Subject: folding camera drone

We sell outdoor gear, and our hikers want holiday film from the air without carrying a case. Please design a foldable quadcopter with a camera for them. We plan on 100,000 a year.

It must take off at less than 250 g with its battery, because above that weight many of our markets ask more of the pilot. Folded by hand, with nothing taken off, it goes into a pouch of 160 x 95 x 60 mm. We want a 20 minute hover from a full battery, and a full lift of about twice its own weight, for gusts. It flies in dry weather only.

The camera films in 4K and tilts by remote control from level to straight down. The picture must not show the buzz of the propellers. The drone should hold its place by itself outdoors, and also indoors when it is low over the floor.

It has to work with things our customers already own: our 2.4 GHz handset, a phone on 5 GHz Wi-Fi, micro SD cards (15 x 11 x 1 mm) and a micro USB charging lead. A spare battery is swapped by hand in the field, and it must be impossible to connect it upside down.

Beginners land badly. Allow for 20 N on any one corner. They also break propeller blades, so an owner must be able to change one at home with one small hand tool.

## Design

**What 250 g and 20 minutes leave me**

At 245 g each rotor carries 0.60 N in the hover. Ideal hover power falls as the propeller grows, so I want the largest disc that folds. With a 121 mm propeller the disc is 115 cm² and the ideal power is 2.8 W a rotor, 11 W for four. Small folding blades, motors and electronics lose much of what goes in, so I budget 42 W from the pack. A 100 mm propeller would raise the ideal power by a fifth and cost about three minutes.

Two lithium polymer cells in series, 1820 mAh at 7.7 V, hold 14.0 Wh. 14.0 / 42 gives 20 minutes, down to a flat pack. The cells weigh 64 g. Spending my last 5 g on more cell would buy about a minute, as the extra mass also has to be lifted, and leave no margin under the legal limit, so I stop here.

**Folding four 121 mm propellers into a pouch**

Rigid propellers lose at once. Laid lengthwise on the folded motors they would need 217 mm, against the pouch's 160. So each blade turns on its own pin and swings out when the rotor spins up.

The arms could all fold at one height. But the 9.5 mm arms would then lie side by side on each flank, and even with no gap between them the width would grow to about 97 mm over the blades, past the pouch's 95. Instead I stack them. The front arms fold rearward, high on the shoulders, and the rear arms fold forward, 28 mm lower. The rear hubs park 2.9 mm under the chin of the nose. Folded, the drone is 145 mm long over the battery grip, about 84 wide over the blades and 53 high.

The front arms open by 120 degrees and the rear ones by 130. That puts the rotors about 182 mm apart across and 152 fore and aft, so the discs clear each other by 31 mm. The front left arm has to open before the right one, because its blades lie on top.

**The hinge**

Thrust runs parallel to the hinge pins, so flying hardly tries to fold an arm. The motor's reaction does, with 11 N mm at most. A coil spring of 0.7 mm wire, 7.1 N/mm squeezed by 2.75 mm, presses an acetal cam into notches of the lower lug with 20 N. On 45 degree flanks at 3.95 mm radius that gives 79 N mm before friction, seven times the reaction. The notches lie 5 degrees beyond the stops, so the cam keeps pressing the arm against its stop and takes up the play.

A tubular rivet holds spring and cam in the arm, so each arm arrives as one unit. The fork round it is made of two mouldings: frame and top shell in front, belly and frame behind. A front arm is set on its lug, and the top shell brings the pivot post down through the rivet. A rear arm goes up over the frame's post, and the belly shell follows. A screw from below closes each fork.

The bad landing sizes the arm. 20 N at the pod, up to 73 mm from the weakest section near the root, gives about 75 MPa in a channel with 1.1 mm walls. ABS would yield there, so arms and covers are 30 % glass-filled nylon, which breaks at about 110 MPa when moist. The same landing prises the fork open with roughly 140 N (20 x 83 / 12). I make the shoulder solid round each front post and rib it to the spine.

**Rotors**

I buy 1404 brushless outrunners, 2750 rpm/V, and drive the hubs directly. Hover needs an estimated 5 mN m and the motors give 11 at 3.5 A, under their 4 A rating. At a fixed blade shape lift follows torque, so that is 2.2 times the weight.

At 12,800 rpm a 0.9 g blade pulls outward with about 50 N. Its post is moulded on the hub seat, and a bar over both posts takes their tips 0.7 mm deep, so that the two opposite pulls meet in the bar. Two socket screws release the bar and the blades lift off.

**Camera**

A servo on the tilt axis is the simple choice, but it is 15 mm long beside a head 20 mm wide, and the bay is only 33 mm. I put a 2 g servo behind the head and couple it through two 24-tooth wheels at 12 mm centres. A torsion spring of 2 to 3.4 N mm keeps the teeth on one flank. With the head's weight, under 0.5 N mm, the servo holds less than 4 of its rated 8 N mm.

The yoke stands on four hollow silicone dampers. At about 0.5 N/mm each under some 14 g it should bounce at 60 Hz. The rotors hover at about 145 Hz, so a fifth of their shake gets through. Ribs in the top shell stop the yoke after 0.5 mm of lift.

The open front propellers set the angle of the lens. They turn 29 mm above it, and in a level shot their discs come nearest to the picture 57 mm to the side and 48 mm ahead. That is atan(√(57² + 29²) / 48) = 53 degrees off the axis. A 120 degree lens reaches 60 degrees into its corners, so the upper two would show blades, and cropping them would cost the 4K. I take a 90 degree lens, measured corner to corner. It reaches 45, which leaves 8 degrees for play in tilt and dampers. The price is landscape: about 82 degrees from side to side, where the wider lens would take in 113.

**Hull, pack and wiring**

A middle frame is the backbone: its deck holds the flight board and the GPS, and the battery slides in below. Top and belly shells close it. The pack's upper shoulders are bevelled to pass two rails. Upside down, its square lower edges butt against them, short of the connector. A latch tongue 1.8 mm thick and 16.8 long bends by 1.2 mm, a strain of 1.1 %. ABS yields at about twice that, but whether the latch lasts through years of swaps is to be tested.

The 2 W video module lies in the belly on an aluminium spreader over vent slots, with the optical flow module behind it. Its card slot opens into a finger scoop in the right flank. The micro USB socket and the charger belong on the pack's board. The lid has the opening, 8.2 x 3.3 mm, but the two aren't in the model yet.

Hover draws 5.5 A. The processor holds the peak to 15 A, under the pack's 20 A fuse. Five wires run through each arm, are held by a glued sleeve, wrap round the hinge barrel and leave a slack bow in the hull, so folding bends them gently. Screws beside the compass are stainless.

**Making 100,000**

At this number all plastic pieces are injection moulded. That asks for even walls of about 1.1 mm, draft, and edges leaning 3 degrees wherever the mould halves shut on each other. The arms are channels open below, so they need no slides. The frame needs two slides for the nose windows and the belly one for the card. Shells are ABS, hubs and blades glass-filled nylon, cams and tilt wheels acetal. The spreader and the brass GPS shield are stamped, the springs coiled, the dampers pressed. The battery case is welded ultrasonically.

**Assembly and service**

Arms, camera and belly are built as units. Camera, GPS and flight board go into the frame, then the rear arms and the belly. The front arms follow, all wires are soldered and plugged, and the top shell closes the hull. The front propellers go on next, and the pack slides in last. Blades and pack are the owner's to change. A new arm is a workshop job: its wires are soldered, and the rear feet must be peeled off to reach two screws.

**Check against the brief**

- Under 250 g: to be tested. The estimate is 245 g, and a margin of 5 g is too thin to trust before prototypes are weighed, wires included.
- Pouch: met, 145 x 84 x 53 mm in 160 x 95 x 60, with the blades laid along the hull.
- 20 minute hover: reached only to a flat pack, and only if the budgeted 42 W holds, which has to be measured on prototypes. With 15 % kept for landing it is 17 minutes, so in daily use it is missed. Making that good takes about 22 g more cell, as it has to lift itself too (17 x 86/64 / (267/245)^1.5 = 20), and I have only 5 g left under the limit, so I ask the buyer: are 17 minutes with the reserve enough?
- Twice its weight: 2.2 by estimate, to be tested. Full current is for bursts, and the motor controllers throttle back when hot.
- Tilt from level to straight down: met, with 2 to 3 degrees to spare at each end.
- 4K: met by the bought module, which keeps all its pixels, as the front propellers stay 8 degrees outside its 90 degree view. It takes in less of the landscape for that. Freedom from buzz is to be tested; if the fifth that gets through shows, the dampers must become softer. Nothing levels the camera in roll.
- Holding its place: GPS, barometer and optical flow are aboard; to be tested.
- Handset, phone and card: provided for, the card by a slot of 11.6 x 1.4 mm; the radio links are to be tested.
- Charging lead: open until its socket and the charger are drawn in.
- Battery swap by hand, never upside down: met, as the rails reach 1.6 mm down into the way of the square edges and stop the pack at the door.
- Blade change with one tool: met, a small hexagon key of 1.3 mm for both screws.
- Dry weather: the open motors and vents suit it, and nothing is sealed.
- 20 N on a corner: to be tested. The fork screws are the weak spot. Against a sideways knock on an open front arm, I expect the top shell to begin yielding at little over 20 N. That is no margin, so the shell needs more ribs round the front posts (thicker ones would leave sink marks in its 1.1 mm wall), and the screws' grip in ABS against the 140 N has to be worked out before release.
- 100,000 a year: the processes suit it, but the output isn't shown yet. Mould cavities and cycle times have to be worked out, and so has the soldering: 20 arm wires a drone make 2 million a year.

The model below still carries the 1820 mAh pack. I won't release it before the buyer has answered on the 17 minutes.

design.py (build123d, millimetres) builds the pieces and their assembly, and ends with product, the parts list, where each made piece names the folder of its shop programs. Its other words: bodies: what moves as one, the first standing still; joins: how the copies of a body hold; joints: a tree, each at 0 in the pose drawn; stops: copies that meet at the end of a range; couples: gears, screws, belts and cables; followers: pushed along until they touch; springs: their two ends; cables: drawn only; order: each copy with the way it comes from, and how far; show: about six seconds of the product at work; set: formed after fitting; limbs: a latch, tab or flap that bends as part of its piece; yearly: how many are made in a year; spec: the ratings, loads, sizes and flows of such a product; drives: what moves each axis; tools: tool points with their payload; balances: it walks, flies, swims or balances. Part 1 of 3:

FILE: design.py
"""Folding camera quadcopter of the 250 g class, drawn folded. x across, y from nose to tail, z up."""
import functools
import math

from build123d import *


SIDES = (1, -1)
WALL, FRAME_WALL = 1.1, 1.25
DRAFT = 0.6
SHUT_OFF = 3  # the lean of edges along which the halves of a mould shut on each other
COVE, RIB_COVE = 0.6, 0.3  # inside corners between walls, and at the roots of ribs
STACK_PLAY = 0.3  # where the sizes of three mouldings add up

# Screws for plastics
SMALL, SMALL_PILOT, SMALL_CLEAR, SMALL_WELL = 1.4, 1.1, 1.6, 3.0
HINGE_SCREW, HINGE_PILOT, HINGE_CLEAR, HINGE_WELL = 1.7, 1.35, 1.85, 3.5
BOSS, WELL_BOSS = 3.2, 5.1

# Heights of the hull
BELLY_Z = 2.0
CHINE_Z = 5.6
HULL_Z = 10.4  # seam of belly and frame
CHIN_Z = 27.8  # underside of nose and shoulders
DECK_Z, DECK = 30.9, 1.2
SKIRT_Z = 33.8
SEAM_Z = 38.2  # seam of frame and top shell

# Plan of the hull, right half
NOSE_Y, NOSE_X, NOSE_SIDE_X, FACET_ANGLE, NOSE_DRAFT = -27.3, 15.9, 28.7, 40, 1.3
NOSE_SIDE_Y = NOSE_Y + (NOSE_SIDE_X - NOSE_X) * math.tan(math.radians(FACET_ANGLE))
SHOULDER_X, SHOULDER_Y0, SHOULDER_Y1 = 32.5, 16.5, 21.8
WAIST_X, WAIST_Y = 21.3, 33
TAIL_Y, TAIL_R, TAIL_CORNER = 113.6, 40, 4
NOSE_PLAN = [(NOSE_X, NOSE_Y), (NOSE_SIDE_X, NOSE_SIDE_Y), (SHOULDER_X, SHOULDER_Y0), (SHOULDER_X, SHOULDER_Y1), (WAIST_X, WAIST_Y)]
BOW_X, BOW_Y, BOW_KNEE_Y, HULL_X, HULL_STEP = 19.1, 7, 20, 21.55, 0.65
BOW_PLAN = [(BOW_X, BOW_Y), (BOW_X, BOW_KNEE_Y), (HULL_X - HULL_STEP, WAIST_Y)]
CHIN_RISE, CHIN_CORNER = 2.1, (23.6, -20.7)  # the chin slopes up from this corner to the front and the sides
SKIRT = 1.1

# Back of the top shell: y, height at the crease, half width and rise of the ridge, half width and depth of the spine panel
CREASE_X, WING_FALL = 16.4, 0.06
BACK = [(-29, 39.1, 15.9, 0.1, 14.8, 0.1), (-12, 40.4, 14.7, 0.5, 13.0, 0.3), (5, 41.3, 13.2, 1.0, 11.4, 0.45),
        (22, 41.9, 11.7, 1.5, 10.2, 0.55), (39, 42.3, 10.4, 1.9, 9.0, 0.6), (56, 42.4, 9.2, 2.1, 7.9, 0.6),
        (73, 42.4, 7.8, 2.0, 6.5, 0.6), (90, 42.4, 6.4, 1.7, 5.1, 0.6), (107, 42.2, 5.0, 1.1, 0, 0), (124, 41.0, 3.6, 0.5, 0, 0)]
PANEL_ROWS = 8  # the panel ends round at this row

# Nose grilles
WINDOW = [(18.3, 37), (17.5, 31.4), (23.3, 29.3), (26.6, 30.2), (26.4, 37)]  # x, z
WINDOW_MOUTH, WINDOW_BEVEL = [(18.2, 37.1), (17.3, 31.1), (23.3, 28.9), (27.2, 29.9), (27, 37.1)], 0.5
GRILLE = [(2.6, 30.5), (9.3, 29.1), (11.0, 29.1), (15.3, 30.3), (15.3, 38.0), (2.6, 38.0)]  # along the facet, z
GRILLE_THICK, GRILLE_RISE, MESH_DEPTH, MESH_CELL, MESH_PITCH, MESH_SLOPE = 1.2, 0.7, 0.35, 0.62, 1.0, 35

# Arm hinges; heights count from the face of the lower lug
FORK, ROOT_R, BARREL, POST = 7.3, 5.4, 9.1, 3.7
ROOT_Z1, ROOT_ROOF = 7.25, 1.2
SPIGOT = 0.9  # the post reaches this far into the lower lug
RIVET, RIVET_WALL, RIVET_HEAD, RIVET_SUNK = 4.6, 0.3, 5.7, 0.35  # the hinge's steel bush
BOLSTER = 15  # the shoulder is solid round a front post, this far across at the seam
CAM, CAM_BAR, CAM_THICK, CAM_LOBE, CAM_TRAVEL = 7, (2.4, 9), 1.8, 1.0, 0.7
NOTCH_DEPTH, NOTCH_TIP, NOTCH_SLOPE, NOTCH_R0, NOTCH_R1 = 0.9, 0.3, 45, 3.25, 4.7
# The notches lie this many degrees beyond the stops, so the cam stays on their flanks and presses the arm to its stop.
NOTCH_LEAD, CAM_Z = 5, 0.5
SPRING_D, SPRING_WIRE, SPRING_COILS, SPRING_FREE = 6.2, 0.7, 2, 6.5
SPRING_FITTED = ROOT_Z1 - ROOT_ROOF - CAM_Z - CAM_THICK
FRONT_PIVOT, FRONT_OPEN = (27, 19.5), 120
STOP_END = 8.2  # an open front arm bears on the frame up to here from its pivot
REAR_PIVOT, REAR_OPEN = (30.2, 79), 130
REAR_LUG_Z = HULL_Z - FORK
LUG_PLAN = [(20.8, 69.6), (33, 71.2, 4), (37.5, 74.2, 4), (37.5, 81.5, 5), (32.7, 87.6, 2), (20.8, 93)]
LUG_TOP_Z, LUG_BEVEL, LUG_FOOT_Z = 18.6, 1.6, 0.5

# Arms, with the pivot at the origin, along +y, outboard +x, the top at z = 0: inner flank, outer flank, place of the motor
FRONT_ARM = dict(inner=-4.1, outer=ROOT_R, motor=(3.7, 76.5))
REAR_ARM = dict(inner=-4.75, outer=4.75, motor=(0, 79))
ARM_TOP, ARM_DEPTH, COVER = 7.7, 7.5, 1.6  # the top stands this far over the lower lug
RAMP_Y0, RAMP_Y1, FLANK_END, COVER_Y = 9.3, 10.8, 6.5, 13.5
POD, POD_SEAT, POD_SEAT_Z, POD_FLOOR_Z = 18.1, 14.2, -2.6, -4.0
WIRE_IN, WIRE_LEVELS, SLEEVE_Y = 1.9, (-2.3, -3.1, -3.9, -4.7, -5.4), (22, 32)
COVER_SCREW_Y, POD_SCREW_Y, COVER_BOSS_Z = 18, 5.4, -6.5
ARM_LINES = (54.3, 59.6, 64.5)  # styling lines across the front arms
LIGHT_BACK, LENS_SIZE, LENS_FLANGE, LIGHT_BOARD, LIGHT_Z = 17, (3.4, 6), 1.2, (6, 11, 0.8), -5.35
LIGHT_PAD = (1.2, -3.2)
LEG_X, LEG_Y, LEG_TIP_X, LEG_TIP_Y = (2.8, 7.1), (-2.5, 4), (3.1, 5.7), (-0.5, 3.5)  # from the motor's axis

# Motors, from the top of the pod
BELL, BELL_Z0, BELL_Z1, MOTOR_SHAFT, SHAFT_TOP = 18, 0.25, 7.1, 1.5, 12.6
STATOR, STACK_Z0, STACK_Z1, TEETH, MAGNETS = 14, 0.4, 4.4, 9, 12
MOTOR_CIRCLE, MOTOR_THREAD, MOTOR_BASE, MOTOR_BASE_THICK, BELL_TOP = 9, 1.6, 13.6, 1.8, 1.7

# Propellers, from the top of the bell
PIN_X, HUB_SCREW_Y, BAR_WIDTH, BLOCK_X = 5.4, 5.2, 6, 1.85
SEAT_PLATE, SEAT_THICK, SEAT_TIP_Y, BLADE_GAP, BAR_THICK = 0.85, 1.9, 8, 2.2, 2.0
BLADE_POST, BLADE_EYE, BLADE_SWING = 3, 1.9, 103
POST_IN_BAR, BLADE_SCREW = 0.7, 5.5  # the bar ties the two posts together
BLADE_Z = SEAT_THICK + BLADE_GAP / 2
BAR_Z = SEAT_THICK + BLADE_GAP
# Blade sections: distance from the pin, leading edge (across, up), trailing edge (across, up), camber, thickness, thickness at the edges
BLADE = [(1.7, 2.35, 0, -2.35, 0, 0, 1.8, 1.7), (3.8, 2.75, 0.2, -2.75, -0.15, 0, 1.8, 1.5), (6.2, 5.1, 0.9, -3.5, -0.55, 0.15, 1.65, 0.8),
         (9, 6.7, 1.6, -5.2, -1.15, 0.35, 1.5, 0.4), (13, 7.2, 2.2, -6.5, -2.2, 0.55, 1.35, 0.4), (19, 7.2, 2.2, -7.4, -2.6, 0.65, 1.25, 0.4),
         (27, 6.7, 1.9, -7.8, -2.3, 0.6, 1.2, 0.4), (35, 6.1, 1.5, -7.5, -1.75, 0.5, 1.1, 0.4), (43, 5.3, 1.1, -6.2, -1.2, 0.35, 1.05, 0.4),
         (50, 4.6, 0.8, -3.9, -0.65, 0.2, 0.95, 0.4), (55, 4.0, 0.6, -1.6, -0.25, 0.1, 0.85, 0.4)]
# Control points of the aerofoil: shares of chord, camber and thickness. It is round at the nose and tapers to a land of 0.4, the least that fills
AEROFOIL = [(0, 0, 0), (0, 0, 1.1), (0.4, 2.3, 1.0), (0.93, 0.4, 1.25), (1, 0, 0)]

# Camera; its pieces have the tilt axis at their origin
TILT_Y, TILT_Z, TILT_RANGE = -15, 19.4, 90
HEAD_W, HEAD_H, HEAD_FRONT, BEZEL_W, BEZEL_H, BEZEL_R = 20, 15.2, 10, 18.3, 14.1, 4
BEZEL_STEPS, BEZEL_STEP, LENS_RING, LENS_GLASS = 6, 0.2, 9.6, 6
TRUNNION, TRUNNION_BORE, KEY_D, KEY_FLATS, TILT_LUG, TILT_LUG_R = 5.6, 2.6, 4, 3, 1.8, 5.4
SENSOR_FRONT, SENSOR_THICK, HEAD_SCREWS = 2, 0.8, [(6.2, 3.1), (-6.2, -3.1)]
CHEEK_R, CHEEK_RIM, CHEEK_X0, CHEEK_X1, CHEEK_X2, CAP_X = 9.3, 1.15, 10.3, 11.3, 14.6, 15.7
CHEEK_WINDOW_X, CHEEK_WINDOW_Z = (11.35, 13.1), (-0.9, 2.4)
YOKE_BACK, YOKE_TOP, WING_WIDTH, WING = 20.3, 16.2, 7, 1.2
YOKE_STOP_X, YOKE_STOP_YS, YOKE_LIFT = 7, (-17, 2), 0.5  # ribs of the top shell stop the yoke after this lift
YOKE_SCREWS = [(-4, 11.6), (17.6, 12.7)]  # y, z
MODULE, WHEEL_TEETH, WHEEL_X, WHEEL_WIDTH, MESH_ANGLE = 0.5, 24, 11.7, 2.6, -3
SERVO_Y = MODULE * WHEEL_TEETH * math.cos(math.radians(MESH_ANGLE))
SERVO_Z = MODULE * WHEEL_TEETH * math.sin(math.radians(MESH_ANGLE))
SERVO_WIDTH, SERVO_LENGTH, SERVO_X0, SERVO_X1, SERVO_EAR_X = 8.2, 16, -4.9, 10.1, 6.6  # 2 g micro servo
SERVO_HOLES = (-SERVO_WIDTH / 2 - 1.7, SERVO_LENGTH - SERVO_WIDTH / 2 + 1.7)
# A torsion spring of 2 to 3.4 N mm keeps the tilt wheels on one flank: wire, coil, pitch, its two legs, and where the coil ends at the head's lug
BIAS_WIRE, BIAS_R, BIAS_PITCH, BIAS_LEGS, BIAS_END_X = 0.3, 3.4, 0.35, (7, 5), -11.55
BIAS_WRAP, BIAS_PRELOAD, BIAS_STUD, BIAS_STUD_Z, BIAS_ROOM_X = 4 * 360 + 65, 130, 1.6, -5.5, 13.25
BIAS_START_X = BIAS_END_X - BIAS_PITCH * BIAS_WRAP / 360
BIAS_STUD_X, KEEPER_X, KEEPER_BORE, KEEPER_WALL, KEEPER_GAP = 14.4, 13.4, 6.1, 0.9, 3  # a stud and a ring keep the spring in its place
DAMPER_X, DAMPER_YS, DAMPER_NECK, DAMPER_BALL, DAMPER_WALL, DAMPER_KNOB = 21, (-13, 1.5), 3.6, 7.2, 0.5, 5.1
CHIN_FLOOR_Z = CHIN_Z + 1.15
DAMPER_HEIGHT = TILT_Z + YOKE_TOP - WING - CHIN_FLOOR_Z
CAMERA_BAY_X = 16.3

# Battery
PACK_X, PACK_Y, PACK_Z0, PACK_Z1, PACK_WALL = 16.6, 36.5, 10.6, 29.5, 1.0
PACK_MID = (PACK_Z0 + PACK_Z1) / 2
# The lid's bevelled shoulders run between two rails under the deck; upside down, the square tub butts against these at the door.
PACK_SHOULDER, PACK_NOSE, PACK_PLAY, RAIL = 2, 1.5, 0.2, (1.4, 1.5)
GRIP_X, GRIP_DEPTH, GRIP_THICK, GRIP_RIB = 8, 4.5, 2, 0.8
WELD_BEAD = (0.4, 0.35)  # the energy director on the tub's rim, wide and high
WELD_Z = PACK_MID - 0.075  # the rim as moulded; the melt fills the rest of the seam
CELL, CELL_Y, TAB, TAB_X, TAB_IN = (30, 63, 8), 46, (5, 2), 8, 2.1
CELL_JOINT_Z = PACK_Z0 + PACK_WALL + CELL[2]  # the two cells lie face to face
PACK_BOARD, PACK_BOARD_R, PACK_BOARD_Y, CHARGE_X, LAMP_X = (30, 16.6, 1.0), 2, 44.5, 9, 2.8
CONNECTOR, BLADE_PITCH, PLUG_Y, PLUG_EAR_X = (11, 5), 2.5, 33.9, 8  # four-way blade connector
CONTACT_XS, CONTACT_HOLE = [(k - 1.5) * BLADE_PITCH for k in range(4)], 1.2
TRAY, TRAY_X, TRAY_Y0 = 1.0, 16.5, 38
LATCH_X, LATCH_Y, LATCH_THICK, LATCH_BARB, LATCH_ANGLE, LATCH_TAB = 7, 97, 1.8, 0.8, 4, 3.4

# Screws of the shells, right half
NOSE_SCREW, TAIL_SCREW = (24.8, -6), (12, 104)
BOW_SCREW, TRAY_SCREWS = (15.6, 10.6), [(18.9, 41.5), (18.9, 101)]
TAIL_SEAT_Z, NOSE_SEAT_Z, BELLY_SEAT_Z = 31.3, 29.9, 8.3  # where their heads bear
FEET, DRIVER_HOLE = [(8, 17), TAIL_SCREW], 3.4  # the rear feet cover the way to the tail screws

# Boards and modules
FLIGHT_BOARD, FLIGHT_Y, FLIGHT_Z = (33, 60, 1.0), 70, 34
FLIGHT_HOLES = [(s * x, y) for x, y in ((9.3, -20.4), (7, 26.8)) for s in SIDES]
PAD_X, FRONT_PADS = 14.3, (-12.6, -14.9, -17.2, -19.4, -21.2)  # three phases, light plus and minus
REAR_PADS = (-1.6, -3.9, -6.2, -8.4, -10.2)
SUPPLY_PAD, SUPPLY_HOLE, PHASE_HOLE, LIGHT_HOLE = (2.2, -26.2), 1.6, 0.8, 0.6
FRONT_SOCKET_X, SIDE_SOCKET_Y, AERIAL_SOCKET = 8.6, 22.4, (-13.8, 14.5)
BAROMETER, FOAM, FOAM_AHEAD = (-1.6, 24.8), (7, 6, 7.25), 1.1  # the foam over it keeps clear of the switch
WIRE_SLOT_X, WIRE_SLOT_YS = (17.4, 19.9), [(58.6, 69.6), (87.8, 97)]  # the rear one passes the video lead's plug of 7.8 x 1.6
GPS_Y, GPS_BOARD, GPS_HOLE, GPS_Z, PATCH = 20.5, 24.5, 10.6, 35.6, 18
SHIELD = 0.2
VIDEO_Y, VIDEO_BOARD, VIDEO_HOLES, MODULE_Z, MODULE_THICK = 39, (28, 48), (11.8, 21.5), 6.6, 0.8
CARD_Y, CARD_MOUTH_X, SCOOP_X, SCOOP_WIDTH, SCOOP_Z = 52.5, 18.1, 19.5, 13.2, 13.2
SPREADER, SPREADER_Z, PAD_THICK = 0.5, 3.7, 0.7
FIN_X, FIN_YS, FIN_HEIGHT, FIN_BEND = 14.7, (-18.5, -4.8), 23, 0.5  # two fins of the spreader stand in the bow
FLOW_Y, FLOW_HOLE_X, FLOW_LENS = 80, 7.5, 6
KEY_Z, KEY_HEIGHT, KEY_WIDTH, KEY_STEM, KEY_RIB_Y, KEY_TRAVEL = 35.05, 3, 8, 2, 105, 0.2
SWITCH, SWITCH_IN, SWITCH_REACH = (3.5, 2.9, 1.35), 1.75, 2.1  # Panasonic EVQP7A: its body, and from its middle to the board's edge and to its tip
SWITCH_Y = FLIGHT_Y + FLIGHT_BOARD[1] / 2 - SWITCH_IN
KEY_Y = SWITCH_Y + SWITCH_REACH

# Cooling air: in at the camera bay and the bow, out at the waist, the tail and the floor
LOUVRE, LOUVRE_Z, BOW_LOUVRE_Z, BELLY_LOUVRE_Z = 1.8, 32.4, 24, 5
WAIST_LOUVRES, TAIL_LOUVRES = (45, 48.2, 51.4, 58.6, 61.8, 65), (6.6, 9.8, 13, 16.2)
BOW_LOUVRES, BELLY_LOUVRES = (1.7, 5.1, 8.5), (11.2, 14.4)
VENT, VENT_PITCH = (18, 2.4), 4.25
VENT_YS = [VIDEO_Y + k * VENT_PITCH for k in range(-4, 5)]


# Sketches and features that the pieces share

def tan(angle):
    return math.tan(math.radians(angle))


def polar(r, angle):
    return r * math.cos(math.radians(angle)), r * math.sin(math.radians(angle))


def facing_up(wire):
    face = Face(wire)
    return face if face.normal_at().Z > 0 else -face


def corners_rounded(face, points):
    for x, y, *r in points:
        if r and r[0] > 0:
            face = face.fillet_2d(r[0], [face.vertices().sort_by_distance((x, y, 0))[0]])
    return face


def polygon(points, side=1):
    """Corners (x, y) or (x, y, radius); side -1 gives the left-hand one."""
    points = [(side * x, *rest) for x, *rest in points]
    turn = sum(a[0] * b[1] - b[0] * a[1] for a, b in zip(points, points[1:] + points[:1]))
    return corners_rounded(Face(Wire.make_polygon([p[:2] for p in (points if turn > 0 else points[::-1])])), points)


def both(half):
    return [*half, *((-x, *rest) for x, *rest in half[::-1])]


def rect(x0, x1, y0, y1, r=0):
    return polygon([(x0, y0, r), (x1, y0, r), (x1, y1, r), (x0, y1, r)])


def disc(d, x=0, y=0):
    return Face(Wire.make_circle(d / 2, Plane((x, y, 0))))


def hull_plan(half, inset=0.0, corner=TAIL_CORNER):
    """A plan from its right half, which runs on straight from the last point to the round tail."""
    x, r = half[-1][0], TAIL_R - inset
    y = TAIL_Y - TAIL_R + math.sqrt(r * r - x * x)
    points = [(-x, y), *((-px, py) for px, py in half[::-1]), *half, (x, y)]
    edges = [Edge.make_line(a, b) for a, b in zip(points, points[1:])]
    edges.append(Edge.make_three_point_arc((x, y), (0, TAIL_Y - inset), (-x, y)))
    return corners_rounded(Face(Wire(edges)), [(s * x, y, corner - inset) for s in SIDES])


def shrunk(sketch, by):
    return facing_up(sketch.outer_wire().offset_2d(-by, kind=Kind.INTERSECTION))


def prism(sketch, z0, z1, draft=0.0, on=Plane.XY):
    """The sketch, lying at z0 over the plane, drawn out to z1; with draft it narrows on the way."""
    solid = Solid.extrude(sketch, (0, 0, abs(z1 - z0)))
    if draft:
        solid = solid.draft([f for f in solid.faces() if abs(f.normal_at().Z) < 0.5], Plane.XY, draft)
    return (solid if z1 > z0 else solid.mirror(Plane.XY)).moved(on.offset(z0).location)


def room(sketch, mouth, floor, draft=DRAFT, r=COVE, on=Plane.XY):
    """What is taken out for a hollow whose walls meet its floor in a radius."""
    solid = prism(sketch, mouth, floor, draft, on)
    return solid.fillet(r, solid.faces().sort_by(Axis(on.origin, on.z_dir * (floor - mouth)))[-1].edges())


def pad(sketch, z0, z1, draft=0.0, on=Plane.XY):
    add(prism(sketch, z0, z1, draft, on))


def pocket(sketch, z0, z1, draft=0.0, on=Plane.XY):
    add(prism(sketch, z0, z1, draft, on), mode=Mode.SUBTRACT)


def boss(x, y, root, tip, d=BOSS, pilot=SMALL_PILOT, deep=0.0, on=Plane.XY):
    """A drafted boss, d across at its tip, with a pilot hole for a screw."""
    pad(disc(d + 2 * abs(tip - root) * tan(DRAFT), x, y), root, tip, DRAFT, on)
    if deep:
        pocket(disc(pilot, x, y), tip, tip + math.copysign(deep, root - tip), on=on)


def screw_well(x, y, mouth, seat, top, well=SMALL_WELL, clear=SMALL_CLEAR, on=Plane.XY):
    """A well for a screw's head from mouth to seat, and its clearance hole on to top."""
    pocket(disc(well + 2 * abs(seat - mouth) * tan(DRAFT), x, y), mouth, seat, DRAFT, on)
    pocket(disc(clear, x, y), seat, top, on=on)


def hinge_post(x, y, root, lug):
    """The pivot of an arm: it hangs down from root into the lower lug, with a lead-in and the pilot hole of the hinge screw."""
    tip = lug - SPIGOT
    boss(x, y, root, tip + 0.2, POST)
    pad(disc(POST, x, y), tip + 0.2, tip, 35)
    pocket(disc(HINGE_PILOT + 0.1, x, y), tip, tip + 8, DRAFT)


def detent(r0, r1, height):
    """A ridge along -y with sloped flanks, its flat tip at z = 0: the cam's lobe, and the notch that takes it."""
    half = NOTCH_TIP / 2 + height / tan(NOTCH_SLOPE)
    return prism(polygon([(-NOTCH_TIP / 2, 0), (NOTCH_TIP / 2, 0), (half, height), (-half, height)]), r0, r1, on=Plane.XZ)


def hinge_seat(x, y, z, swing, underside):
    """In a lower lug: the notches for the folded and the open arm, the sockets of rivet and post, and the hole of the hinge screw."""
    lead = math.copysign(NOTCH_LEAD, swing)
    for angle in (-lead, 180 - lead, swing + lead, swing + lead + 180):
        add(detent(NOTCH_R0, NOTCH_R1, NOTCH_DEPTH).moved(Location((x, y, z - NOTCH_DEPTH), angle)), mode=Mode.SUBTRACT)
    pocket(disc(RIVET_HEAD + 0.2, x, y), z, z - RIVET_SUNK - 0.05, 2)
    pocket(disc(POST + 0.15, x, y), z, z - SPIGOT, 2)
    screw_well(x, y, underside - 0.1, z - SPIGOT - WALL, z - SPIGOT, HINGE_WELL, HINGE_CLEAR)


def stop_line(pivot, flank, angle, along):
    """A point on the leading flank of an open arm on the right, which points along angle; flank is signed, left positive."""
    (ax, ay), (nx, ny) = polar(along, angle), polar(flank, angle + 90)
    return pivot[0] + ax + nx, pivot[1] + ay + ny


def left_hand(part):
    with BuildPart() as other:
        add(part)
        mirror(about=Plane.YZ, mode=Mode.REPLACE)
    return other.part


def solid_of(builder):
    return builder.part.solid()


# Hull

def back_section(y, z, ridge_x, rise, down=0.0, sunk=0.0):
    edge = SHOULDER_X + 2
    half = [(edge, CHIN_Z), (edge, z - down - WING_FALL * (edge - CREASE_X)), (CREASE_X - down / 5, z - down), (ridge_x, z + rise - down - sunk)]
    return Plane.XZ.offset(-y) * polygon(both(half))


def panel_half(z, ridge_x, rise, half, depth):
    floor, out = z + rise - depth, half + 1.5 * (ridge_x - 0.35 - half)
    return [(half, floor), (out, floor + 1.5 * depth), (out, floor + 3)]


def roof(x, y):
    """The height of the middle of the top shell's wall."""
    a, b = next(pair for pair in zip(BACK, BACK[1:]) if pair[1][0] >= y)
    z, ridge_x, rise = (p + (q - p) * (y - a[0]) / (b[0] - a[0]) for p, q in zip(a[1:4], b[1:4]))
    beyond = abs(x) - CREASE_X
    return z - WALL / 2 - (WING_FALL * beyond if beyond > 0 else max(beyond / (CREASE_X - ridge_x), -1) * rise * 0.8)


def front_stop(along, back=0.0):
    return stop_line(FRONT_PIVOT, -FRONT_ARM["outer"] - back, 90 - FRONT_OPEN, along)


def skirt_x(y):
    return NOSE_SIDE_X - SKIRT + (SHOULDER_X - NOSE_SIDE_X) * (y - NOSE_SIDE_Y) / (SHOULDER_Y0 - NOSE_SIDE_Y)


def between_skirts():
    """The skirts end just short of the open arms, and back the frame's stops under a knock."""
    end = front_stop(7.3, 0.15)
    plan = polygon(both([(skirt_x(NOSE_SIDE_Y), -32), (skirt_x(NOSE_SIDE_Y), NOSE_SIDE_Y), (skirt_x(end[1]), end[1]), front_stop(13, 0.15), (39, 125)]))
    return prism(plan, SEAM_Z, SKIRT_Z - 0.1, -SHUT_OFF)


def ramp_relief(side):
    """Room under a shoulder for the ramp of the folded arm."""
    return prism(rect(side * (WAIST_X + 0.6), side * 28, FRONT_PIVOT[1] + RAMP_Y0 - 0.5, WAIST_Y + 1), SEAM_Z, SEAM_Z + 0.6, SHUT_OFF)


@functools.cache
def make_top_shell():
    with BuildPart() as hollow:
        loft([back_section(*row[:4], FRAME_WALL, row[5] * 0.9) for row in BACK])
        inside = [(14, -21), (26.6, -13), (SHOULDER_X - 1.3, SHOULDER_Y0 + 4.6), (WAIST_X - FRAME_WALL, WAIST_Y - 0.7)]
        add(prism(hull_plan(inside, FRAME_WALL + 0.3), SEAM_Z, 47, 2), mode=Mode.INTERSECT)
    with BuildPart() as shell:
        pad(shrunk(hull_plan(NOSE_PLAN), -(SEAM_Z - SKIRT_Z) * tan(2) + 0.05), SKIRT_Z, 47, 2)
        loft([back_section(*row[:4]) for row in BACK], mode=Mode.INTERSECT)
        plan = hull_plan(NOSE_PLAN).outer_wire()
        rim = shell.edges().filter_by(lambda e: (e @ 0.5).Z > SEAM_Z + 0.2 and abs((e % 0.5).Z) < 0.6 and plan.distance_to(((e @ 0.5).X, (e @ 0.5).Y, 0)) < 0.5)
        fillet(rim.filter_by(lambda e: (e @ 0.5).Y < WAIST_Y), 0.45)  # round nose and shoulders
        # the sunk spine panel and its round end
        loft([Plane.XZ.offset(-row[0]) * polygon(both(panel_half(*row[1:]))) for row in BACK[:PANEL_ROWS]], mode=Mode.SUBTRACT)
        end_y, half = BACK[PANEL_ROWS - 1][0], panel_half(*BACK[PANEL_ROWS - 1][1:])
        end = Plane.XZ.offset(-end_y) * polygon([(0, half[0][1]), *half, (0, half[-1][1])])
        revolve(end, Axis((0, end_y, 0), (0, 0, 1)), 180, mode=Mode.SUBTRACT)
        for s in SIDES:  # bevel along the cheeks of the nose
            rows = [(NOSE_SIDE_Y - 4, skirt_x(NOSE_SIDE_Y - 4), 37.3), (SHOULDER_Y1 + 1, skirt_x(SHOULDER_Y1 + 1), 38.6)]
            loft([Plane.XZ.offset(-y) * polygon([(x + SKIRT + 0.2, z - 0.4), (x + SKIRT - 1.6, z + 4), (x + 3, z + 4)], s) for y, x, z in rows], mode=Mode.SUBTRACT)
        add(between_skirts(), mode=Mode.SUBTRACT)
        skin = solid_of(shell).moved(Pos(0, 0, -WALL / 2))
        add(hollow.part, mode=Mode.SUBTRACT)
        for s in SIDES:
            x, y = s * FRONT_PIVOT[0], FRONT_PIVOT[1]
            # a bolster takes the arm's prying, and ribs tie it to the spine and the nose screw
            add(prism(disc(BOLSTER + 8, x, y), SEAM_Z + 4, SEAM_Z, 45) & skin)
            for rib in (y - 4, y, y + 4):
                add(prism(rect(s * (PATCH / 2 + 2), x, rib - 0.6, rib + 0.6), 43, SEAM_Z + 0.4, 1) & skin)
            brace = [(FRONT_PIVOT[0], y + 6.4), (FRONT_PIVOT[0], y - 5), (NOSE_SCREW[0], NOSE_SCREW[1])]
            strip = polygon([*((px + 0.68, py) for px, py in brace), *((px - 0.68, py) for px, py in brace[::-1])], s)
            add(prism(strip, 42, SEAM_Z, 1) & skin)
            hinge_post(x, y, roof(x, y), DECK_Z)
            add(ramp_relief(s), mode=Mode.SUBTRACT)
            for (x, y), seat in ((NOSE_SCREW, NOSE_SEAT_Z), (TAIL_SCREW, TAIL_SEAT_Z)):
                boss(s * x, y, roof(x, y), seat + WALL, deep=5)
            for y in YOKE_STOP_YS:
                pad(rect(s * (YOKE_STOP_X - 0.55), s * (YOKE_STOP_X + 0.55), y - 2, y + 2), roof(YOKE_STOP_X, y) - 0.3, TILT_Z + YOKE_TOP + YOKE_LIFT - 0.1, DRAFT)
            for y in (55, 99):  # ribs that locate the shell in the frame
                pad(rect(s * 18.4, s * (WAIST_X - FRAME_WALL - 0.05), y - 0.6, y + 0.6), roof(19, y), SEAM_Z - 1.5, DRAFT)
                pad(rect(s * 19, s * (WAIST_X - 0.7), y - 0.6, y + 0.6), roof(19, y), SEAM_Z, DRAFT)
        pad(rect(-2, 2, KEY_RIB_Y - 0.5, KEY_RIB_Y + 0.5), roof(0, KEY_RIB_Y), SEAM_Z, DRAFT)  # keeps the key down
    return shell.part


def facet(side=1):
    """The inner face of a corner facet of the nose: x along it to the right, z out through the window."""
    (ax, ay), (nx, ny) = polar(1, FACET_ANGLE), polar(1, FACET_ANGLE - 90)
    origin = (side * (NOSE_X - FRAME_WALL * nx), NOSE_Y - FRAME_WALL * ny, SEAM_Z)
    return Plane(origin, x_dir=(ax, side * ay, 0), z_dir=(side * nx, ny, -tan(NOSE_DRAFT)))


def nose_form(inset, floor):
    """Nose and shoulders as one solid, or with inset the room in them."""
    plan = polygon(both([*NOSE_PLAN[:-1], (WAIST_X - 1, WAIST_Y + 1)]))
    cx, cy = CHIN_CORNER
    side_angle = math.degrees(math.atan2(SHOULDER_X - NOSE_SIDE_X, SHOULDER_Y0 - NOSE_SIDE_Y))
    slope = CHIN_RISE / (cy - NOSE_Y)
    wedge = polygon([(0, 0), (0, -1), (9, -1), (9, 9 * slope)])
    with BuildPart() as nose:
        pad(shrunk(plan, inset) if inset else plan, SEAM_Z, floor, NOSE_DRAFT)
        for way in (-90, -side_angle, 180 + side_angle):
            x = math.copysign(cx, polar(1, way)[0])
            pocket(wedge, -70, 70, on=Plane((x, cy, floor), x_dir=(*polar(1, way), 0), z_dir=(*polar(1, way - 90), 0)))
    return solid_of(nose)


@functools.cache
def nose_room():
    """Its floor is coved, but for where the grilles stand."""
    form = (nose_form(FRAME_WALL, CHIN_FLOOR_Z) & prism(rect(-40, 40, -40, BOW_Y), 0, 50)).solid()
    rim = form.edges().filter_by(lambda e: CHIN_Z < (e @ 0.5).Z < DECK_Z)
    back, flanks = rim.filter_by(lambda e: (e @ 0.5).Y > BOW_Y - 0.1), rim.filter_by(lambda e: abs((e @ 0.5).X) > NOSE_SIDE_X - 1 and e.length > 10)
    return form.fillet(0.5, [*back, *flanks])


def arm_bays():
    """The face that stops an open arm lies along its flank; a bevel leans its outer edge, where the mould parts."""
    half = [(28.6, BOW_Y - 1), (28.6, front_stop(4.97, 0.09)[1]), front_stop(STOP_END + 1, 0.09), (40, WAIST_Y + 5)]
    bevel = [front_stop(STOP_END - 1, -0.5), front_stop(STOP_END + 6, 3), (40, WAIST_Y + 5), (30, WAIST_Y + 5)]
    bays = prism(polygon(both(half)), SEAM_Z + 1, DECK_Z, DRAFT)
    return bays.fuse(*(prism(polygon(bevel, s), DECK_Z, SEAM_Z + 1, -SHUT_OFF) for s in SIDES))


def skirt_seat(side):
    zone = [(skirt_x(NOSE_SIDE_Y) - 0.1, -22), (skirt_x(NOSE_SIDE_Y) - 0.1, NOSE_SIDE_Y), (26.5, NOSE_SIDE_Y + 1.4), (26.5, 15), (40, 15), (40, -22)]
    return prism(polygon(zone, side), SEAM_Z + 1, SKIRT_Z, SHUT_OFF)


def ahead_of_waist(top):
    """All that lies before the step from the bow to the waist, which runs up to the corner of the shoulders."""
    return prism(rect(-60, 60, -60, WAIST_Y + 0.8), HULL_Z, top, SHUT_OFF)


@functools.cache
def battery_bay():
    inside = [(x - FRAME_WALL, y) for x, y in ((BOW_X, BOW_Y + FRAME_WALL), *BOW_PLAN[1:], (HULL_X, WAIST_Y + 3))]
    corners = [(s * x, y, r) for (x, y), r in zip(inside, (1, 8, 8, 4)) for s in SIDES]
    return room(corners_rounded(hull_plan(inside, FRAME_WALL), corners), HULL_Z, DECK_Z - DECK)


def battery_door():
    return prism(rect(-PACK_X - 0.3, PACK_X + 0.3, 104, TAIL_Y + 10), DECK_Z - DECK, HULL_Z, -SHUT_OFF)


def window(side):
    return prism(polygon(WINDOW, side), -NOSE_Y + 3, -NOSE_SIDE_Y - 1, on=Plane.XZ)


def window_bevel(side):
    def outline(points, out):
        face = facet(side).offset(out)
        return Face(Wire.make_polygon([face.intersect(Axis((side * x, 0, z), (0, 1, 0))) for x, z in points]))
    return Solid.make_loft([outline(WINDOW, FRAME_WALL - WINDOW_BEVEL).outer_wire(), outline(WINDOW_MOUTH, FRAME_WALL + 0.05).outer_wire()], ruled=True)


def key_rail(side):
    """Under the deck, along a shoulder of the pack, out to the door."""
    ceiling, x = DECK_Z - DECK, PACK_X - PACK_SHOULDER
    section = [(x - 0.5, ceiling + 0.5), (x - 0.5, ceiling), (x, ceiling, COVE), (x + 1.8, ceiling - 1.8), (x + 2.6, ceiling - 1.8),
               (x + 2.7, ceiling, RIB_COVE), (x + 3.2, ceiling), (x + 3.2, ceiling + 0.5)]
    return prism(polygon(section, side), -PACK_Y, -TAIL_Y, on=Plane.XZ) & prism(hull_plan([(HULL_X, WAIST_Y)], 0.35), DECK_Z, HULL_Z)


def louvre(x0, x1, y0, y1, mouth, end, draft=1):
    """A slot for air, open to a seam."""
    return prism(rect(x0, x1, y0, y1), mouth, end, draft)


def camera_bay():
    return polygon(both([(CAMERA_BAY_X - 1.4, NOSE_Y + 1.5), (CAMERA_BAY_X, NOSE_Y + 2.8), (CAMERA_BAY_X, BOW_Y - 0.6)]))


def supply_slot():
    return rect(-SUPPLY_PAD[0] - 1.4, SUPPLY_PAD[0] + 1.4, PLUG_Y - 1.2, PLUG_Y + 2.4, 0.8)


def finger_notch(reach=HULL_X + 0.5):
    """Over the scoop of the card slot."""
    half = SCOOP_WIDTH / 2
    return prism(polygon([(CARD_Y - half - 1, HULL_Z), (CARD_Y + half + 1, HULL_Z), (CARD_Y + half - 1.5, SCOOP_Z, 2), (CARD_Y - half + 1.5, SCOOP_Z, 2)]), SCOOP_X, reach, on=Plane.YZ)


def upper_lug(side):
    """Its flanks run on through the wall, so that its bevel leaves no groove there."""
    first, last = (Vector(a) + (Vector(a) - Vector(b[:2])).normalized() * 2 for a, b in (LUG_PLAN[:2], LUG_PLAN[:-3:-1]))
    plan, eaves = polygon([(first.X, first.Y), *LUG_PLAN[1:-1], (last.X, last.Y)], side), LUG_TOP_Z - LUG_BEVEL
    with BuildPart() as lug:
        pad(plan, HULL_Z, eaves, 1)
        pad(shrunk(plan, (eaves - HULL_Z) * tan(1)), eaves, LUG_TOP_Z, 40)
    return solid_of(lug)


def lug_cells(side):
    """The four hollows of an upper lug, between the ribs that cross at its post"""
    x, y, half = side * REAR_PIVOT[0], REAR_PIVOT[1], WALL / 2
    cells = shrunk(polygon(LUG_PLAN, side), FRAME_WALL) - rect(x - half, x + half, y - 20, y + 20) - rect(x - 20, x + 20, y - half, y + half)
    return [room(facing_up(shrunk(cell, 1).outer_wire().offset_2d(1)), HULL_Z, LUG_TOP_Z - LUG_BEVEL, 1) for cell in cells.faces()]


def chin_cove(bow):
    """The radius between the bow and the chin"""
    with BuildPart() as cove:
        pad(bow, CHIN_Z + 0.5, CHIN_Z - 1, DRAFT)
        pad(shrunk(bow, -1), CHIN_Z, CHIN_Z + 0.5)
        fillet(cove.edges().filter_by(lambda e: abs((e @ 0.5).Z - CHIN_Z) < 0.01 and bow.distance_to(((e @ 0.5).X, (e @ 0.5).Y, 0)) < 0.5), COVE)
        pocket(rect(-30, 30, WAIST_Y - 1.2, WAIST_Y + 3), CHIN_Z - 1, CHIN_Z + 0.5)
    return cove.part


GPS_POSTS = [(s * GPS_HOLE, GPS_Y + t * GPS_HOLE) for s in SIDES for t in SIDES]
CAMERA_CABLE_X, CAMERA_CABLE_Z = -12.3, 13.2


@functools.cache
def make_middle_frame():
    ceiling = DECK_Z - DECK
    with BuildPart() as waist:
        pad(hull_plan([(HULL_X, FRONT_PIVOT[1] + 7.6)]), HULL_Z, SEAM_Z, DRAFT)
        add(ahead_of_waist(CHIN_Z + 0.5), mode=Mode.SUBTRACT)
        for s in SIDES:
            add(upper_lug(s))
        fillet(waist.edges().filter_by(lambda e: HULL_X - 0.2 < abs((e @ 0.5).X) < HULL_X and HULL_Z + 1 < (e @ 0.5).Z < CHIN_Z and abs((e @ 0.5).Y - REAR_PIVOT[1]) < 15), COVE)
    with BuildPart() as frame:
        add(nose_form(0, CHIN_Z))
        add([nose_room(), arm_bays(), *(skirt_seat(s) for s in SIDES)], mode=Mode.SUBTRACT)
        bow = shrunk(polygon(both([*BOW_PLAN, (BOW_PLAN[-1][0], WAIST_Y + 1)])), -(CHIN_Z + 0.5 - HULL_Z) * tan(DRAFT))
        pad(bow, CHIN_Z + 0.5, HULL_Z, DRAFT)
        add([chin_cove(bow), waist.part])
        for s in SIDES:
            add(lug_cells(s), mode=Mode.SUBTRACT)
            # the folded front arm lies against this
            pad(rect(s * 20.5, s * (FRONT_PIVOT[0] + FRONT_ARM["inner"]), FRONT_PIVOT[1] + 8.3, FRONT_PIVOT[1] + 10.5), DECK_Z, DECK_Z + 3)
            # small facet beside the flat of the nose
            corner = [(NOSE_X + 0.1, NOSE_Y - 0.1, SEAM_Z + 0.2), (NOSE_X - 0.9, NOSE_Y + 0.2, 29.6), (NOSE_X + 1.3, NOSE_Y + 1.36, 29.6)]
            a, b, c = (Vector(s * x, y, z) for x, y, z in corner)
            extrude(Face(Wire.make_polygon([a * 1.3 - (b + c) * 0.15, b * 2 - a * 0.3 - c * 0.7, c * 2 - a * 0.3 - b * 0.7])), 1, dir=(0, -1, 0), mode=Mode.SUBTRACT)
        add([battery_bay(), battery_door(), *(window(s) for s in SIDES)], mode=Mode.SUBTRACT)
        add([window_bevel(s) for s in SIDES], mode=Mode.SUBTRACT)
        add(room(hull_plan([(WAIST_X - FRAME_WALL, FRONT_PIVOT[1] + 5)], FRAME_WALL + 0.3), SEAM_Z, DECK_Z), mode=Mode.SUBTRACT)
        pocket(camera_bay(), CHIN_Z - 1, DECK_Z + 1, DRAFT)
        for s in SIDES:
            hinge_seat(s * FRONT_PIVOT[0], FRONT_PIVOT[1], DECK_Z, -s * FRONT_OPEN, CHIN_Z)
            x, y = s * REAR_PIVOT[0], REAR_PIVOT[1]
            hinge_post(x, y, LUG_TOP_Z - LUG_BEVEL, REAR_LUG_Z)
            for y in DAMPER_YS:
                pocket(disc(DAMPER_NECK, s * DAMPER_X, y), CHIN_Z, CHIN_FLOOR_Z)
            for (x, y), seat, floor, under in ((NOSE_SCREW, NOSE_SEAT_Z, CHIN_FLOOR_Z - 0.3, CHIN_Z), (TAIL_SCREW, TAIL_SEAT_Z, DECK_Z, ceiling)):
                boss(s * x, y, floor, seat + WALL, WELL_BOSS)
                screw_well(s * x, y, under, seat, seat + WALL)
            pad(rect(s * BOW_SCREW[0], s * (BOW_X - 0.5), BOW_SCREW[1] - 0.8, BOW_SCREW[1] + 0.8), ceiling, HULL_Z, DRAFT)
            fillet(frame.edges(Select.NEW).filter_by(lambda e: (e @ 0.5).Z > HULL_Z + 0.1), RIB_COVE)
            for x, y in (BOW_SCREW, *TRAY_SCREWS):
                boss(s * x, y, ceiling, HULL_Z, BOSS + 0.1, deep=5.5)
            pad(rect(s * (PLUG_EAR_X + 4), s * (HULL_X - 0.7), PACK_Y - 1.5, PACK_Y + 0.08), ceiling, PACK_MID - 4, DRAFT)  # the pack's stop, which spares the plug
            fillet(frame.edges(Select.NEW), 0.5)
            add(key_rail(s))
            boss(s * PLUG_EAR_X, PLUG_Y, ceiling, PACK_MID + CONNECTOR[1] / 2, deep=4.5)
            for y0, y1 in WIRE_SLOT_YS:
                pocket(rect(s * WIRE_SLOT_X[0], s * WIRE_SLOT_X[1], y0, y1, 0.6), ceiling - COVE, DECK_Z + COVE)
            half = LOUVRE / 2
            add([*(louvre(s * (WAIST_X - 2), s * (WAIST_X + 1), y - half, y + half, SEAM_Z, LOUVRE_Z) for y in WAIST_LOUVRES),
                 *(louvre(s * x - half, s * x + half, TAIL_Y - 6.5, TAIL_Y + 1, SEAM_Z, LOUVRE_Z + 0.2) for x in TAIL_LOUVRES),
                 *(louvre(s * x - half, s * x + half, BOW_Y - 1, BOW_Y + 2, HULL_Z, BOW_LOUVRE_Z) for x in BOW_LOUVRES)], mode=Mode.SUBTRACT)
        add(finger_notch(), mode=Mode.SUBTRACT)
        for x, y in FLIGHT_HOLES:
            boss(x, FLIGHT_Y + y, DECK_Z, FLIGHT_Z, deep=3.5)
        for x, y in GPS_POSTS:
            boss(x, y, DECK_Z, GPS_Z, deep=4)
        pocket(supply_slot(), ceiling, DECK_Z)
        pocket(rect(CAMERA_CABLE_X - 1.2, CAMERA_CABLE_X + 1.2, BOW_Y - 1, BOW_Y + 1.5), HULL_Z, CAMERA_CABLE_Z + 1.5, 2)
        pad(rect(-3.2, 3.2, KEY_RIB_Y - 0.65, KEY_RIB_Y + 0.65), DECK_Z, KEY_Z + 2, DRAFT)
        pocket(rect(-KEY_STEM / 2 - 0.15, KEY_STEM / 2 + 0.15, KEY_RIB_Y - 1, KEY_RIB_Y + 1), KEY_Z + 2, KEY_Z - 0.1)
        pocket(rect(-KEY_WIDTH / 2 - 0.2, KEY_WIDTH / 2 + 0.2, TAIL_Y - 3, TAIL_Y + 1), SEAM_Z, KEY_Z - 0.1, 1)
    return frame.part


@functools.cache
def make_grille_right():
    """Its flange lies behind the window on z = 0, and its mesh stands in it; x runs along the facet, y is the height under the seam."""
    cell = [(0, 0), polar(MESH_CELL, MESH_SLOPE), (polar(MESH_CELL, MESH_SLOPE)[0], polar(MESH_CELL, MESH_SLOPE)[1] - MESH_CELL), (0, -MESH_CELL)]
    outline = polygon([(u, z - SEAM_Z) for u, z in GRILLE])
    opening = polygon([((x - facet().origin.X) / facet().x_dir.X, z - SEAM_Z) for x, z in WINDOW])
    panel = shrunk((opening & Pos(-GRILLE_RISE * tan(FACET_ANGLE), 0) * opening).face(), 0.15)
    field = shrunk(panel, 0.25)
    cells = []
    for column in range(18):
        for row in range(-8, 10):
            u, rise = polar(column * MESH_PITCH, MESH_SLOPE)
            points = [(field.bounding_box().max.X - 0.02 - u - du, -row * MESH_PITCH - 8 + rise + dv + 0.2) for du, dv in cell]
            inside = [field.is_inside(p) for p in points]
            if all(inside):
                cells.append(polygon(points))
            elif sum(inside) > 1:  # cells at the rim are cut short
                cells += [face for face in (polygon(points) & field).faces() if face.area > MESH_CELL ** 2 / 2]
    with BuildPart() as grille:
        extrude(outline, -GRILLE_THICK)
        pad(panel, 0, GRILLE_RISE)
        extrude([Pos(0, 0, GRILLE_RISE) * face for face in cells], -MESH_DEPTH, mode=Mode.SUBTRACT)
    return grille.part


def make_grille_left():
    return left_hand(make_grille_right())

def belly_form(inset):
    plan = hull_plan([*BOW_PLAN[:2], (HULL_X, WAIST_Y + 0.5)])
    chine = CHINE_Z + inset * 0.4
    with BuildPart() as belly:
        pad(shrunk(plan, inset) if inset else plan, HULL_Z, BELLY_Z + inset, 1)
        slope = [(BOW_Y - 3, CHINE_Z + 2), (BOW_Y - 3, 0), (BOW_Y + 8.4, 0)]  # under the bow
        pocket(polygon([(y, z + inset * 1.2) for y, z in slope]), -30, 30, on=Plane.YZ)
        for s in SIDES:  # bilges
            pocket(polygon([(HULL_X + 1, chine + 1 + inset), (HULL_X + 1, 0), (HULL_X - chine - inset, 0)], s), 0, -TAIL_Y - 1, on=Plane.XZ)
    return solid_of(belly)


@functools.cache
def belly_room():
    form = belly_form(WALL)
    return form.fillet(COVE, form.edges().filter_by(lambda e: abs((e % 0.5).Z) < 0.9 and (e @ 0.5).Z < HULL_Z - 0.1))


def card_slot(reach=HULL_X + 1):
    return prism(rect(CARD_Y - 5.8, CARD_Y + 5.8, MODULE_Z + MODULE_THICK + 0.1, MODULE_Z + MODULE_THICK + 1.5), CARD_MOUTH_X, reach, on=Plane.YZ)  # micro SD card, 11 x 1


def card_scoop(wall=0.0):
    """A hollow in the flank, from which the card's end stands out by the stroke of its push-push holder; with wall, the bulge behind it."""
    half = SCOOP_WIDTH / 2
    plan = polygon([(SCOOP_X, CARD_Y - half), (SCOOP_X + 3, CARD_Y - half - 1.7), (SCOOP_X + 3, CARD_Y + half + 1.7), (SCOOP_X, CARD_Y + half)])
    return prism(shrunk(plan, -wall - 0.1), BELLY_Z - 0.5, HULL_Z, DRAFT)


def rear_stop(along):
    return stop_line(REAR_PIVOT, REAR_ARM["outer"], REAR_OPEN - 90, along)


def lower_lug(side):
    front, back = LUG_PLAN[0][1] + 0.8, LUG_PLAN[-1][1] - 0.3
    return polygon([(HULL_X - 4.4, front), (REAR_PIVOT[0] - 4, front), *LUG_PLAN[1:-1], (LUG_PLAN[-1][0], back), (HULL_X - 4.4, back)], side)


def over_lug(side):
    """The room over a lower lug, to which its two stop walls reach."""
    return prism(lower_lug(side), REAR_LUG_Z, HULL_Z, -SHUT_OFF)


def latch_notch():
    drop = (TAIL_Y - LATCH_Y) * tan(LATCH_ANGLE) + 0.3
    return prism(rect(-LATCH_X - 0.55, LATCH_X + 0.55, TAIL_Y - 3, TAIL_Y + 1), HULL_Z, HULL_Z - LATCH_THICK - drop, SHUT_OFF)


def belly_louvres():
    return [louvre(s * x - LOUVRE / 2, s * x + LOUVRE / 2, TAIL_Y - 6, TAIL_Y + 1, HULL_Z, BELLY_LOUVRE_Z, SHUT_OFF) for x in BELLY_LOUVRES for s in SIDES]


def belly_vent(y):
    return rect(-VENT[0] / 2, VENT[0] / 2, y - VENT[1] / 2, y + VENT[1] / 2, 0.9)


VIDEO_POSTS = [(s * VIDEO_HOLES[0], VIDEO_Y + t * VIDEO_HOLES[1]) for s in SIDES for t in SIDES]
FLOW_POSTS = [(s * FLOW_HOLE_X, FLOW_Y) for s in SIDES]


@functools.cache
def make_belly_shell():
    floor, py = BELLY_Z + WALL, REAR_PIVOT[1]
    with BuildPart() as belly:
        add(belly_form(0))
        for s in SIDES:
            pad(lower_lug(s), REAR_LUG_Z, LUG_FOOT_Z, 12)
            # walls that stop the folded and the open arm
            stop = rect(s * (HULL_X - 4), s * (REAR_PIVOT[0] + REAR_ARM["inner"]), LUG_PLAN[0][1], py - FLANK_END - 0.3)
            fairing = polygon([(HULL_X - 4, rear_stop(3.6)[1]), rear_stop(3.6), rear_stop(9), (HULL_X - 4, LUG_PLAN[-1][1] + 4)], s)
            add([prism(wall, REAR_LUG_Z, HULL_Z, DRAFT) & over_lug(s) for wall in (stop, fairing)])
            add(room(polygon([(HULL_X + 0.1, 86.1, COVE), (29.4, 86.1, COVE), (30.7, 87.2, COVE), (HULL_X + 0.1, 91.2, COVE)], s), HULL_Z, REAR_LUG_Z, r=RIB_COVE), mode=Mode.SUBTRACT)
        add(belly_room(), mode=Mode.SUBTRACT)
        add(card_scoop(WALL) & belly_form(0.3))
        pad(rect(SCOOP_X - WALL + 0.05, SCOOP_X - 0.05, CARD_Y - SCOOP_WIDTH / 2, CARD_Y + SCOOP_WIDTH / 2), HULL_Z, SCOOP_Z + 0.2, DRAFT)  # backs the frame's notch
        add(card_scoop(), mode=Mode.SUBTRACT)
        for s in SIDES:
            pocket(rect(s * (HULL_X - 5), s * (HULL_X + 1), py - FLANK_END - 0.1, rear_stop(3.6)[1] - 0.2), HULL_Z, floor, DRAFT)  # way of the arm's wires
            hinge_seat(s * REAR_PIVOT[0], py, REAR_LUG_Z, s * REAR_OPEN, LUG_FOOT_Z)
        for s in SIDES:
            for (x, y), top in ((BOW_SCREW, HULL_Z), *((p, HULL_Z - TRAY) for p in TRAY_SCREWS)):
                add(prism(disc(WELL_BOSS, s * x, y), BELLY_Z, top, DRAFT) & belly_form(0.3))
                screw_well(s * x, y, BELLY_Z, BELLY_SEAT_Z, top)
            pad(rect(s * 10.2 - 0.5, s * 10.2 + 0.5, VIDEO_Y - 16, VIDEO_Y + 16), floor, SPREADER_Z)
            pocket(disc(DRIVER_HOLE, s * TAIL_SCREW[0], TAIL_SCREW[1]), BELLY_Z, floor)
            pad(rect(s * (LATCH_X + 0.8), s * (LATCH_X + 2.2), TAIL_Y - 1.6, TAIL_Y + LATCH_TAB + 0.4), HULL_Z, CHINE_Z, 1)  # guards the latch's tab
        pad(rect(-LATCH_X - 2, LATCH_X + 2, LATCH_Y - 1.1, LATCH_Y), floor, HULL_Z - LATCH_THICK, DRAFT)  # bears the latch's root
        for x, y in (*VIDEO_POSTS, *FLOW_POSTS):
            boss(x, y, floor - 0.2, MODULE_Z, deep=3.8)
        for y in VENT_YS:
            pocket(belly_vent(y), BELLY_Z, floor)
        pocket(disc(FLOW_LENS + 2.2, 0, FLOW_Y), BELLY_Z, floor, 35)
        add([latch_notch(), card_slot(), *belly_louvres()], mode=Mode.SUBTRACT)
    return belly.part


@functools.cache
def make_battery_tray():
    """The floor of the battery's tunnel, with two guide rails and the latch as a tongue"""
    z, under = HULL_Z - TRAY, HULL_Z - LATCH_THICK
    inner, outer = PACK_X + PACK_PLAY, PACK_X + PACK_PLAY + RAIL[0]
    y0, y1 = TRAY_SCREWS[0][1] + 4, TRAY_SCREWS[1][1] - 4
    catch, tip = TAIL_Y + PACK_PLAY, TAIL_Y + LATCH_TAB
    with BuildPart() as tray:
        pad(hull_plan([(TRAY_X, TRAY_Y0)], WALL + 0.3), z, HULL_Z)
        pad(rect(-outer, outer, y0, y1), z, HULL_Z)
        pad(rect(-LATCH_X - 4, LATCH_X + 4, LATCH_Y - 8, LATCH_Y, 1), z, under, 30)  # the latch's root
        for s in SIDES:
            pad(polygon([(inner, y0), (outer, y0), (outer, y1), (outer - 0.95, y1), (inner, y1 - 3)], s), HULL_Z, HULL_Z + RAIL[1])
            for x, y in TRAY_SCREWS:
                pad(rect(s * (TRAY_X - 2), s * (x + 1.35), y - 2.2, y + 2.2, 0.5), z, HULL_Z)
                pocket(disc(SMALL_CLEAR, s * x, y), z, HULL_Z)
            pocket(rect(s * LATCH_X, s * (LATCH_X + 1.2), LATCH_Y, TAIL_Y + 1, 0.5), z, HULL_Z)
            pocket(disc(DRIVER_HOLE, s * TAIL_SCREW[0], TAIL_SCREW[1]), z, HULL_Z)
            pocket(rect(s * 2, s * 12, FLOW_Y - 12, FLOW_Y + 6, 2), z, HULL_Z)  # air for the cells, behind the warm video module
        tongue = [(LATCH_Y - 2, under), (tip, under), (tip, HULL_Z), (tip - 0.3, HULL_Z), (catch + 0.8, PACK_Z0 + LATCH_BARB),
                  (catch, PACK_Z0 + LATCH_BARB), (catch, HULL_Z), (LATCH_Y - 2, HULL_Z)]
        pad(polygon(tongue), -LATCH_X, LATCH_X, on=Plane.YZ)
    return tray.part


def make_power_key():
    """Its origin is where the stem touches the switch"""
    rib, tail = KEY_RIB_Y - KEY_Y, TAIL_Y - KEY_Y
    stem, collar = KEY_STEM / 2, KEY_STEM / 2 + 1.2
    inner, outer = rib - 0.62 - STACK_PLAY, rib + 0.62 + KEY_TRAVEL + STACK_PLAY  # the collars leave both ends of the stroke to the switch
    half = [(stem, 0), (stem, inner - 1.2), (collar, inner - 1.2), (collar, inner), (stem, inner), (stem, outer), (collar, outer),
            (collar, outer + 1.2), (stem, outer + 1.2), (stem, tail - 2, 0.5), (KEY_WIDTH / 2, tail - 2), (KEY_WIDTH / 2, tail + 0.8, 0.8)]
    with BuildPart() as key:
        extrude(polygon(both(half)), KEY_HEIGHT)
    return key.part


# Arms and their hinges

def arm_plan(inner, outer, motor, start, inset=0.0):
    with BuildSketch() as plan:
        add(rect(inner + inset, outer - inset, start, motor[1] - 3))
        add(disc(POD - 2 * inset, *motor))
    return plan.sketch.face()


def cover_screws(inner, outer, motor):
    return [((inner + outer) / 2 + 0.5, COVER_SCREW_Y), (motor[0], motor[1] + POD_SCREW_Y)]


def motor_screws(motor):
    return [(motor[0] + x, motor[1] + y) for x, y in (polar(MOTOR_CIRCLE / 2, 45 + 90 * k) for k in range(4))]


def light_place(inner, outer, motor):
    return (inner + outer) / 2, motor[1] - LIGHT_BACK


def wire_channel(inner, outer, motor):
    return room(rect(inner + WALL, outer - WALL, RAMP_Y1, motor[1] - 5.2), -ARM_DEPTH, -WALL)


def root_gap(inner, outer, motor):
    """The root is open below."""
    return room(rect(inner + WALL + 0.02, outer - WALL - 0.02, -2, RAMP_Y1 + 2), -ARM_DEPTH, ROOT_Z1 - ROOT_ROOF - ARM_TOP)


def root_step(outer_end=0.0):
    """Under the root's roof the outer flank begins at the pivot, and the inner one further out, so that the wires can leave."""
    plan = [(-20, -20), (20, -20), (20, outer_end), (0, outer_end), (0, FLANK_END), (-20, FLANK_END)]
    return prism(polygon(plan), ROOT_Z1 - ROOT_ROOF - ARM_TOP, -ARM_DEPTH, -SHUT_OFF)


def air_slot(x, y, length):
    return rect(x - 0.8, x + 0.8, y - length / 2, y + length / 2, 0.7)


def arm(inner, outer, motor, lines=()):
    bottom, root_top = -ARM_DEPTH, ROOT_Z1 - ARM_TOP
    roof_z, slot_z = root_top - ROOT_ROOF, CAM_Z + CAM_THICK + CAM_TRAVEL - ARM_TOP
    with BuildPart() as beam:
        pad(rect(inner, outer, 0, motor[1] - 3), bottom, 0, DRAFT)
        chamfer(beam.faces().sort_by(Axis.Z)[-1].edges().filter_by(Axis.Y), 0.35)
    with BuildPart() as part:
        add(beam.part)
        pad(disc(POD, *motor), bottom, 0, DRAFT)
        pocket(polygon([(-1, root_top), (RAMP_Y0, root_top), (RAMP_Y1, 0), (RAMP_Y1, 1), (-1, 1)]), -8, 8, on=Plane.YZ)
        add(wire_channel(inner, outer, motor), mode=Mode.SUBTRACT)
        # the root, with the well of cam and spring
        add([root_gap(inner, outer, motor), root_step(0.1)], mode=Mode.SUBTRACT)
        pad(disc(2 * ROOT_R - 0.3), roof_z, root_top)
        pad(disc(BARREL + 0.1), roof_z, bottom, DRAFT)
        pad(rect(-0.4, 1.2, BARREL / 2 - 1, COVER_SCREW_Y), -WALL, COVER_BOSS_Z + 0.4, DRAFT)  # web from the barrel into the beam
        pocket(disc(SPRING_D + 0.3), bottom, roof_z, DRAFT)
        pocket(disc(CAM + 0.3), bottom, slot_z, DRAFT)
        pocket(rect(-CAM_BAR[0] / 2 - 0.1, CAM_BAR[0] / 2 + 0.1, -BARREL / 2 - 0.2, BARREL / 2 + 0.5), bottom, slot_z)  # with room for the cam's gate mark
        pocket(disc(RIVET + 0.15), roof_z, root_top)
        pocket(disc(RIVET_HEAD + 0.3), FORK - RIVET_WALL - ARM_TOP, root_top)
        # the pod
        floor = POD_FLOOR_Z
        pocket(disc(POD_SEAT, *motor), 0, POD_SEAT_Z, 1)
        add(room(disc(POD - 2 * WALL, *motor), bottom, floor), mode=Mode.SUBTRACT)
        pocket(disc(4, *motor), floor, POD_SEAT_Z)
        for s in SIDES:  # air for the motor
            pocket(air_slot(motor[0] + s * 5.8, motor[1], 3.6), floor, POD_SEAT_Z)
        for x, y in motor_screws(motor):
            pocket(disc(MOTOR_THREAD + 0.25, x, y), floor, POD_SEAT_Z)
        for (x, y), root, deep in zip(cover_screws(inner, outer, motor), (-WALL, floor), (4, POD_SEAT_Z - COVER_BOSS_Z)):
            boss(x, y, root, COVER_BOSS_Z, BOSS - 0.2, deep=deep)
        for y in lines:
            pocket(polygon([(-6, y + 3.1), (7, y - 4), (7, y - 3.75), (-6, y + 3.35)]), 0, -0.1)
    return part.part
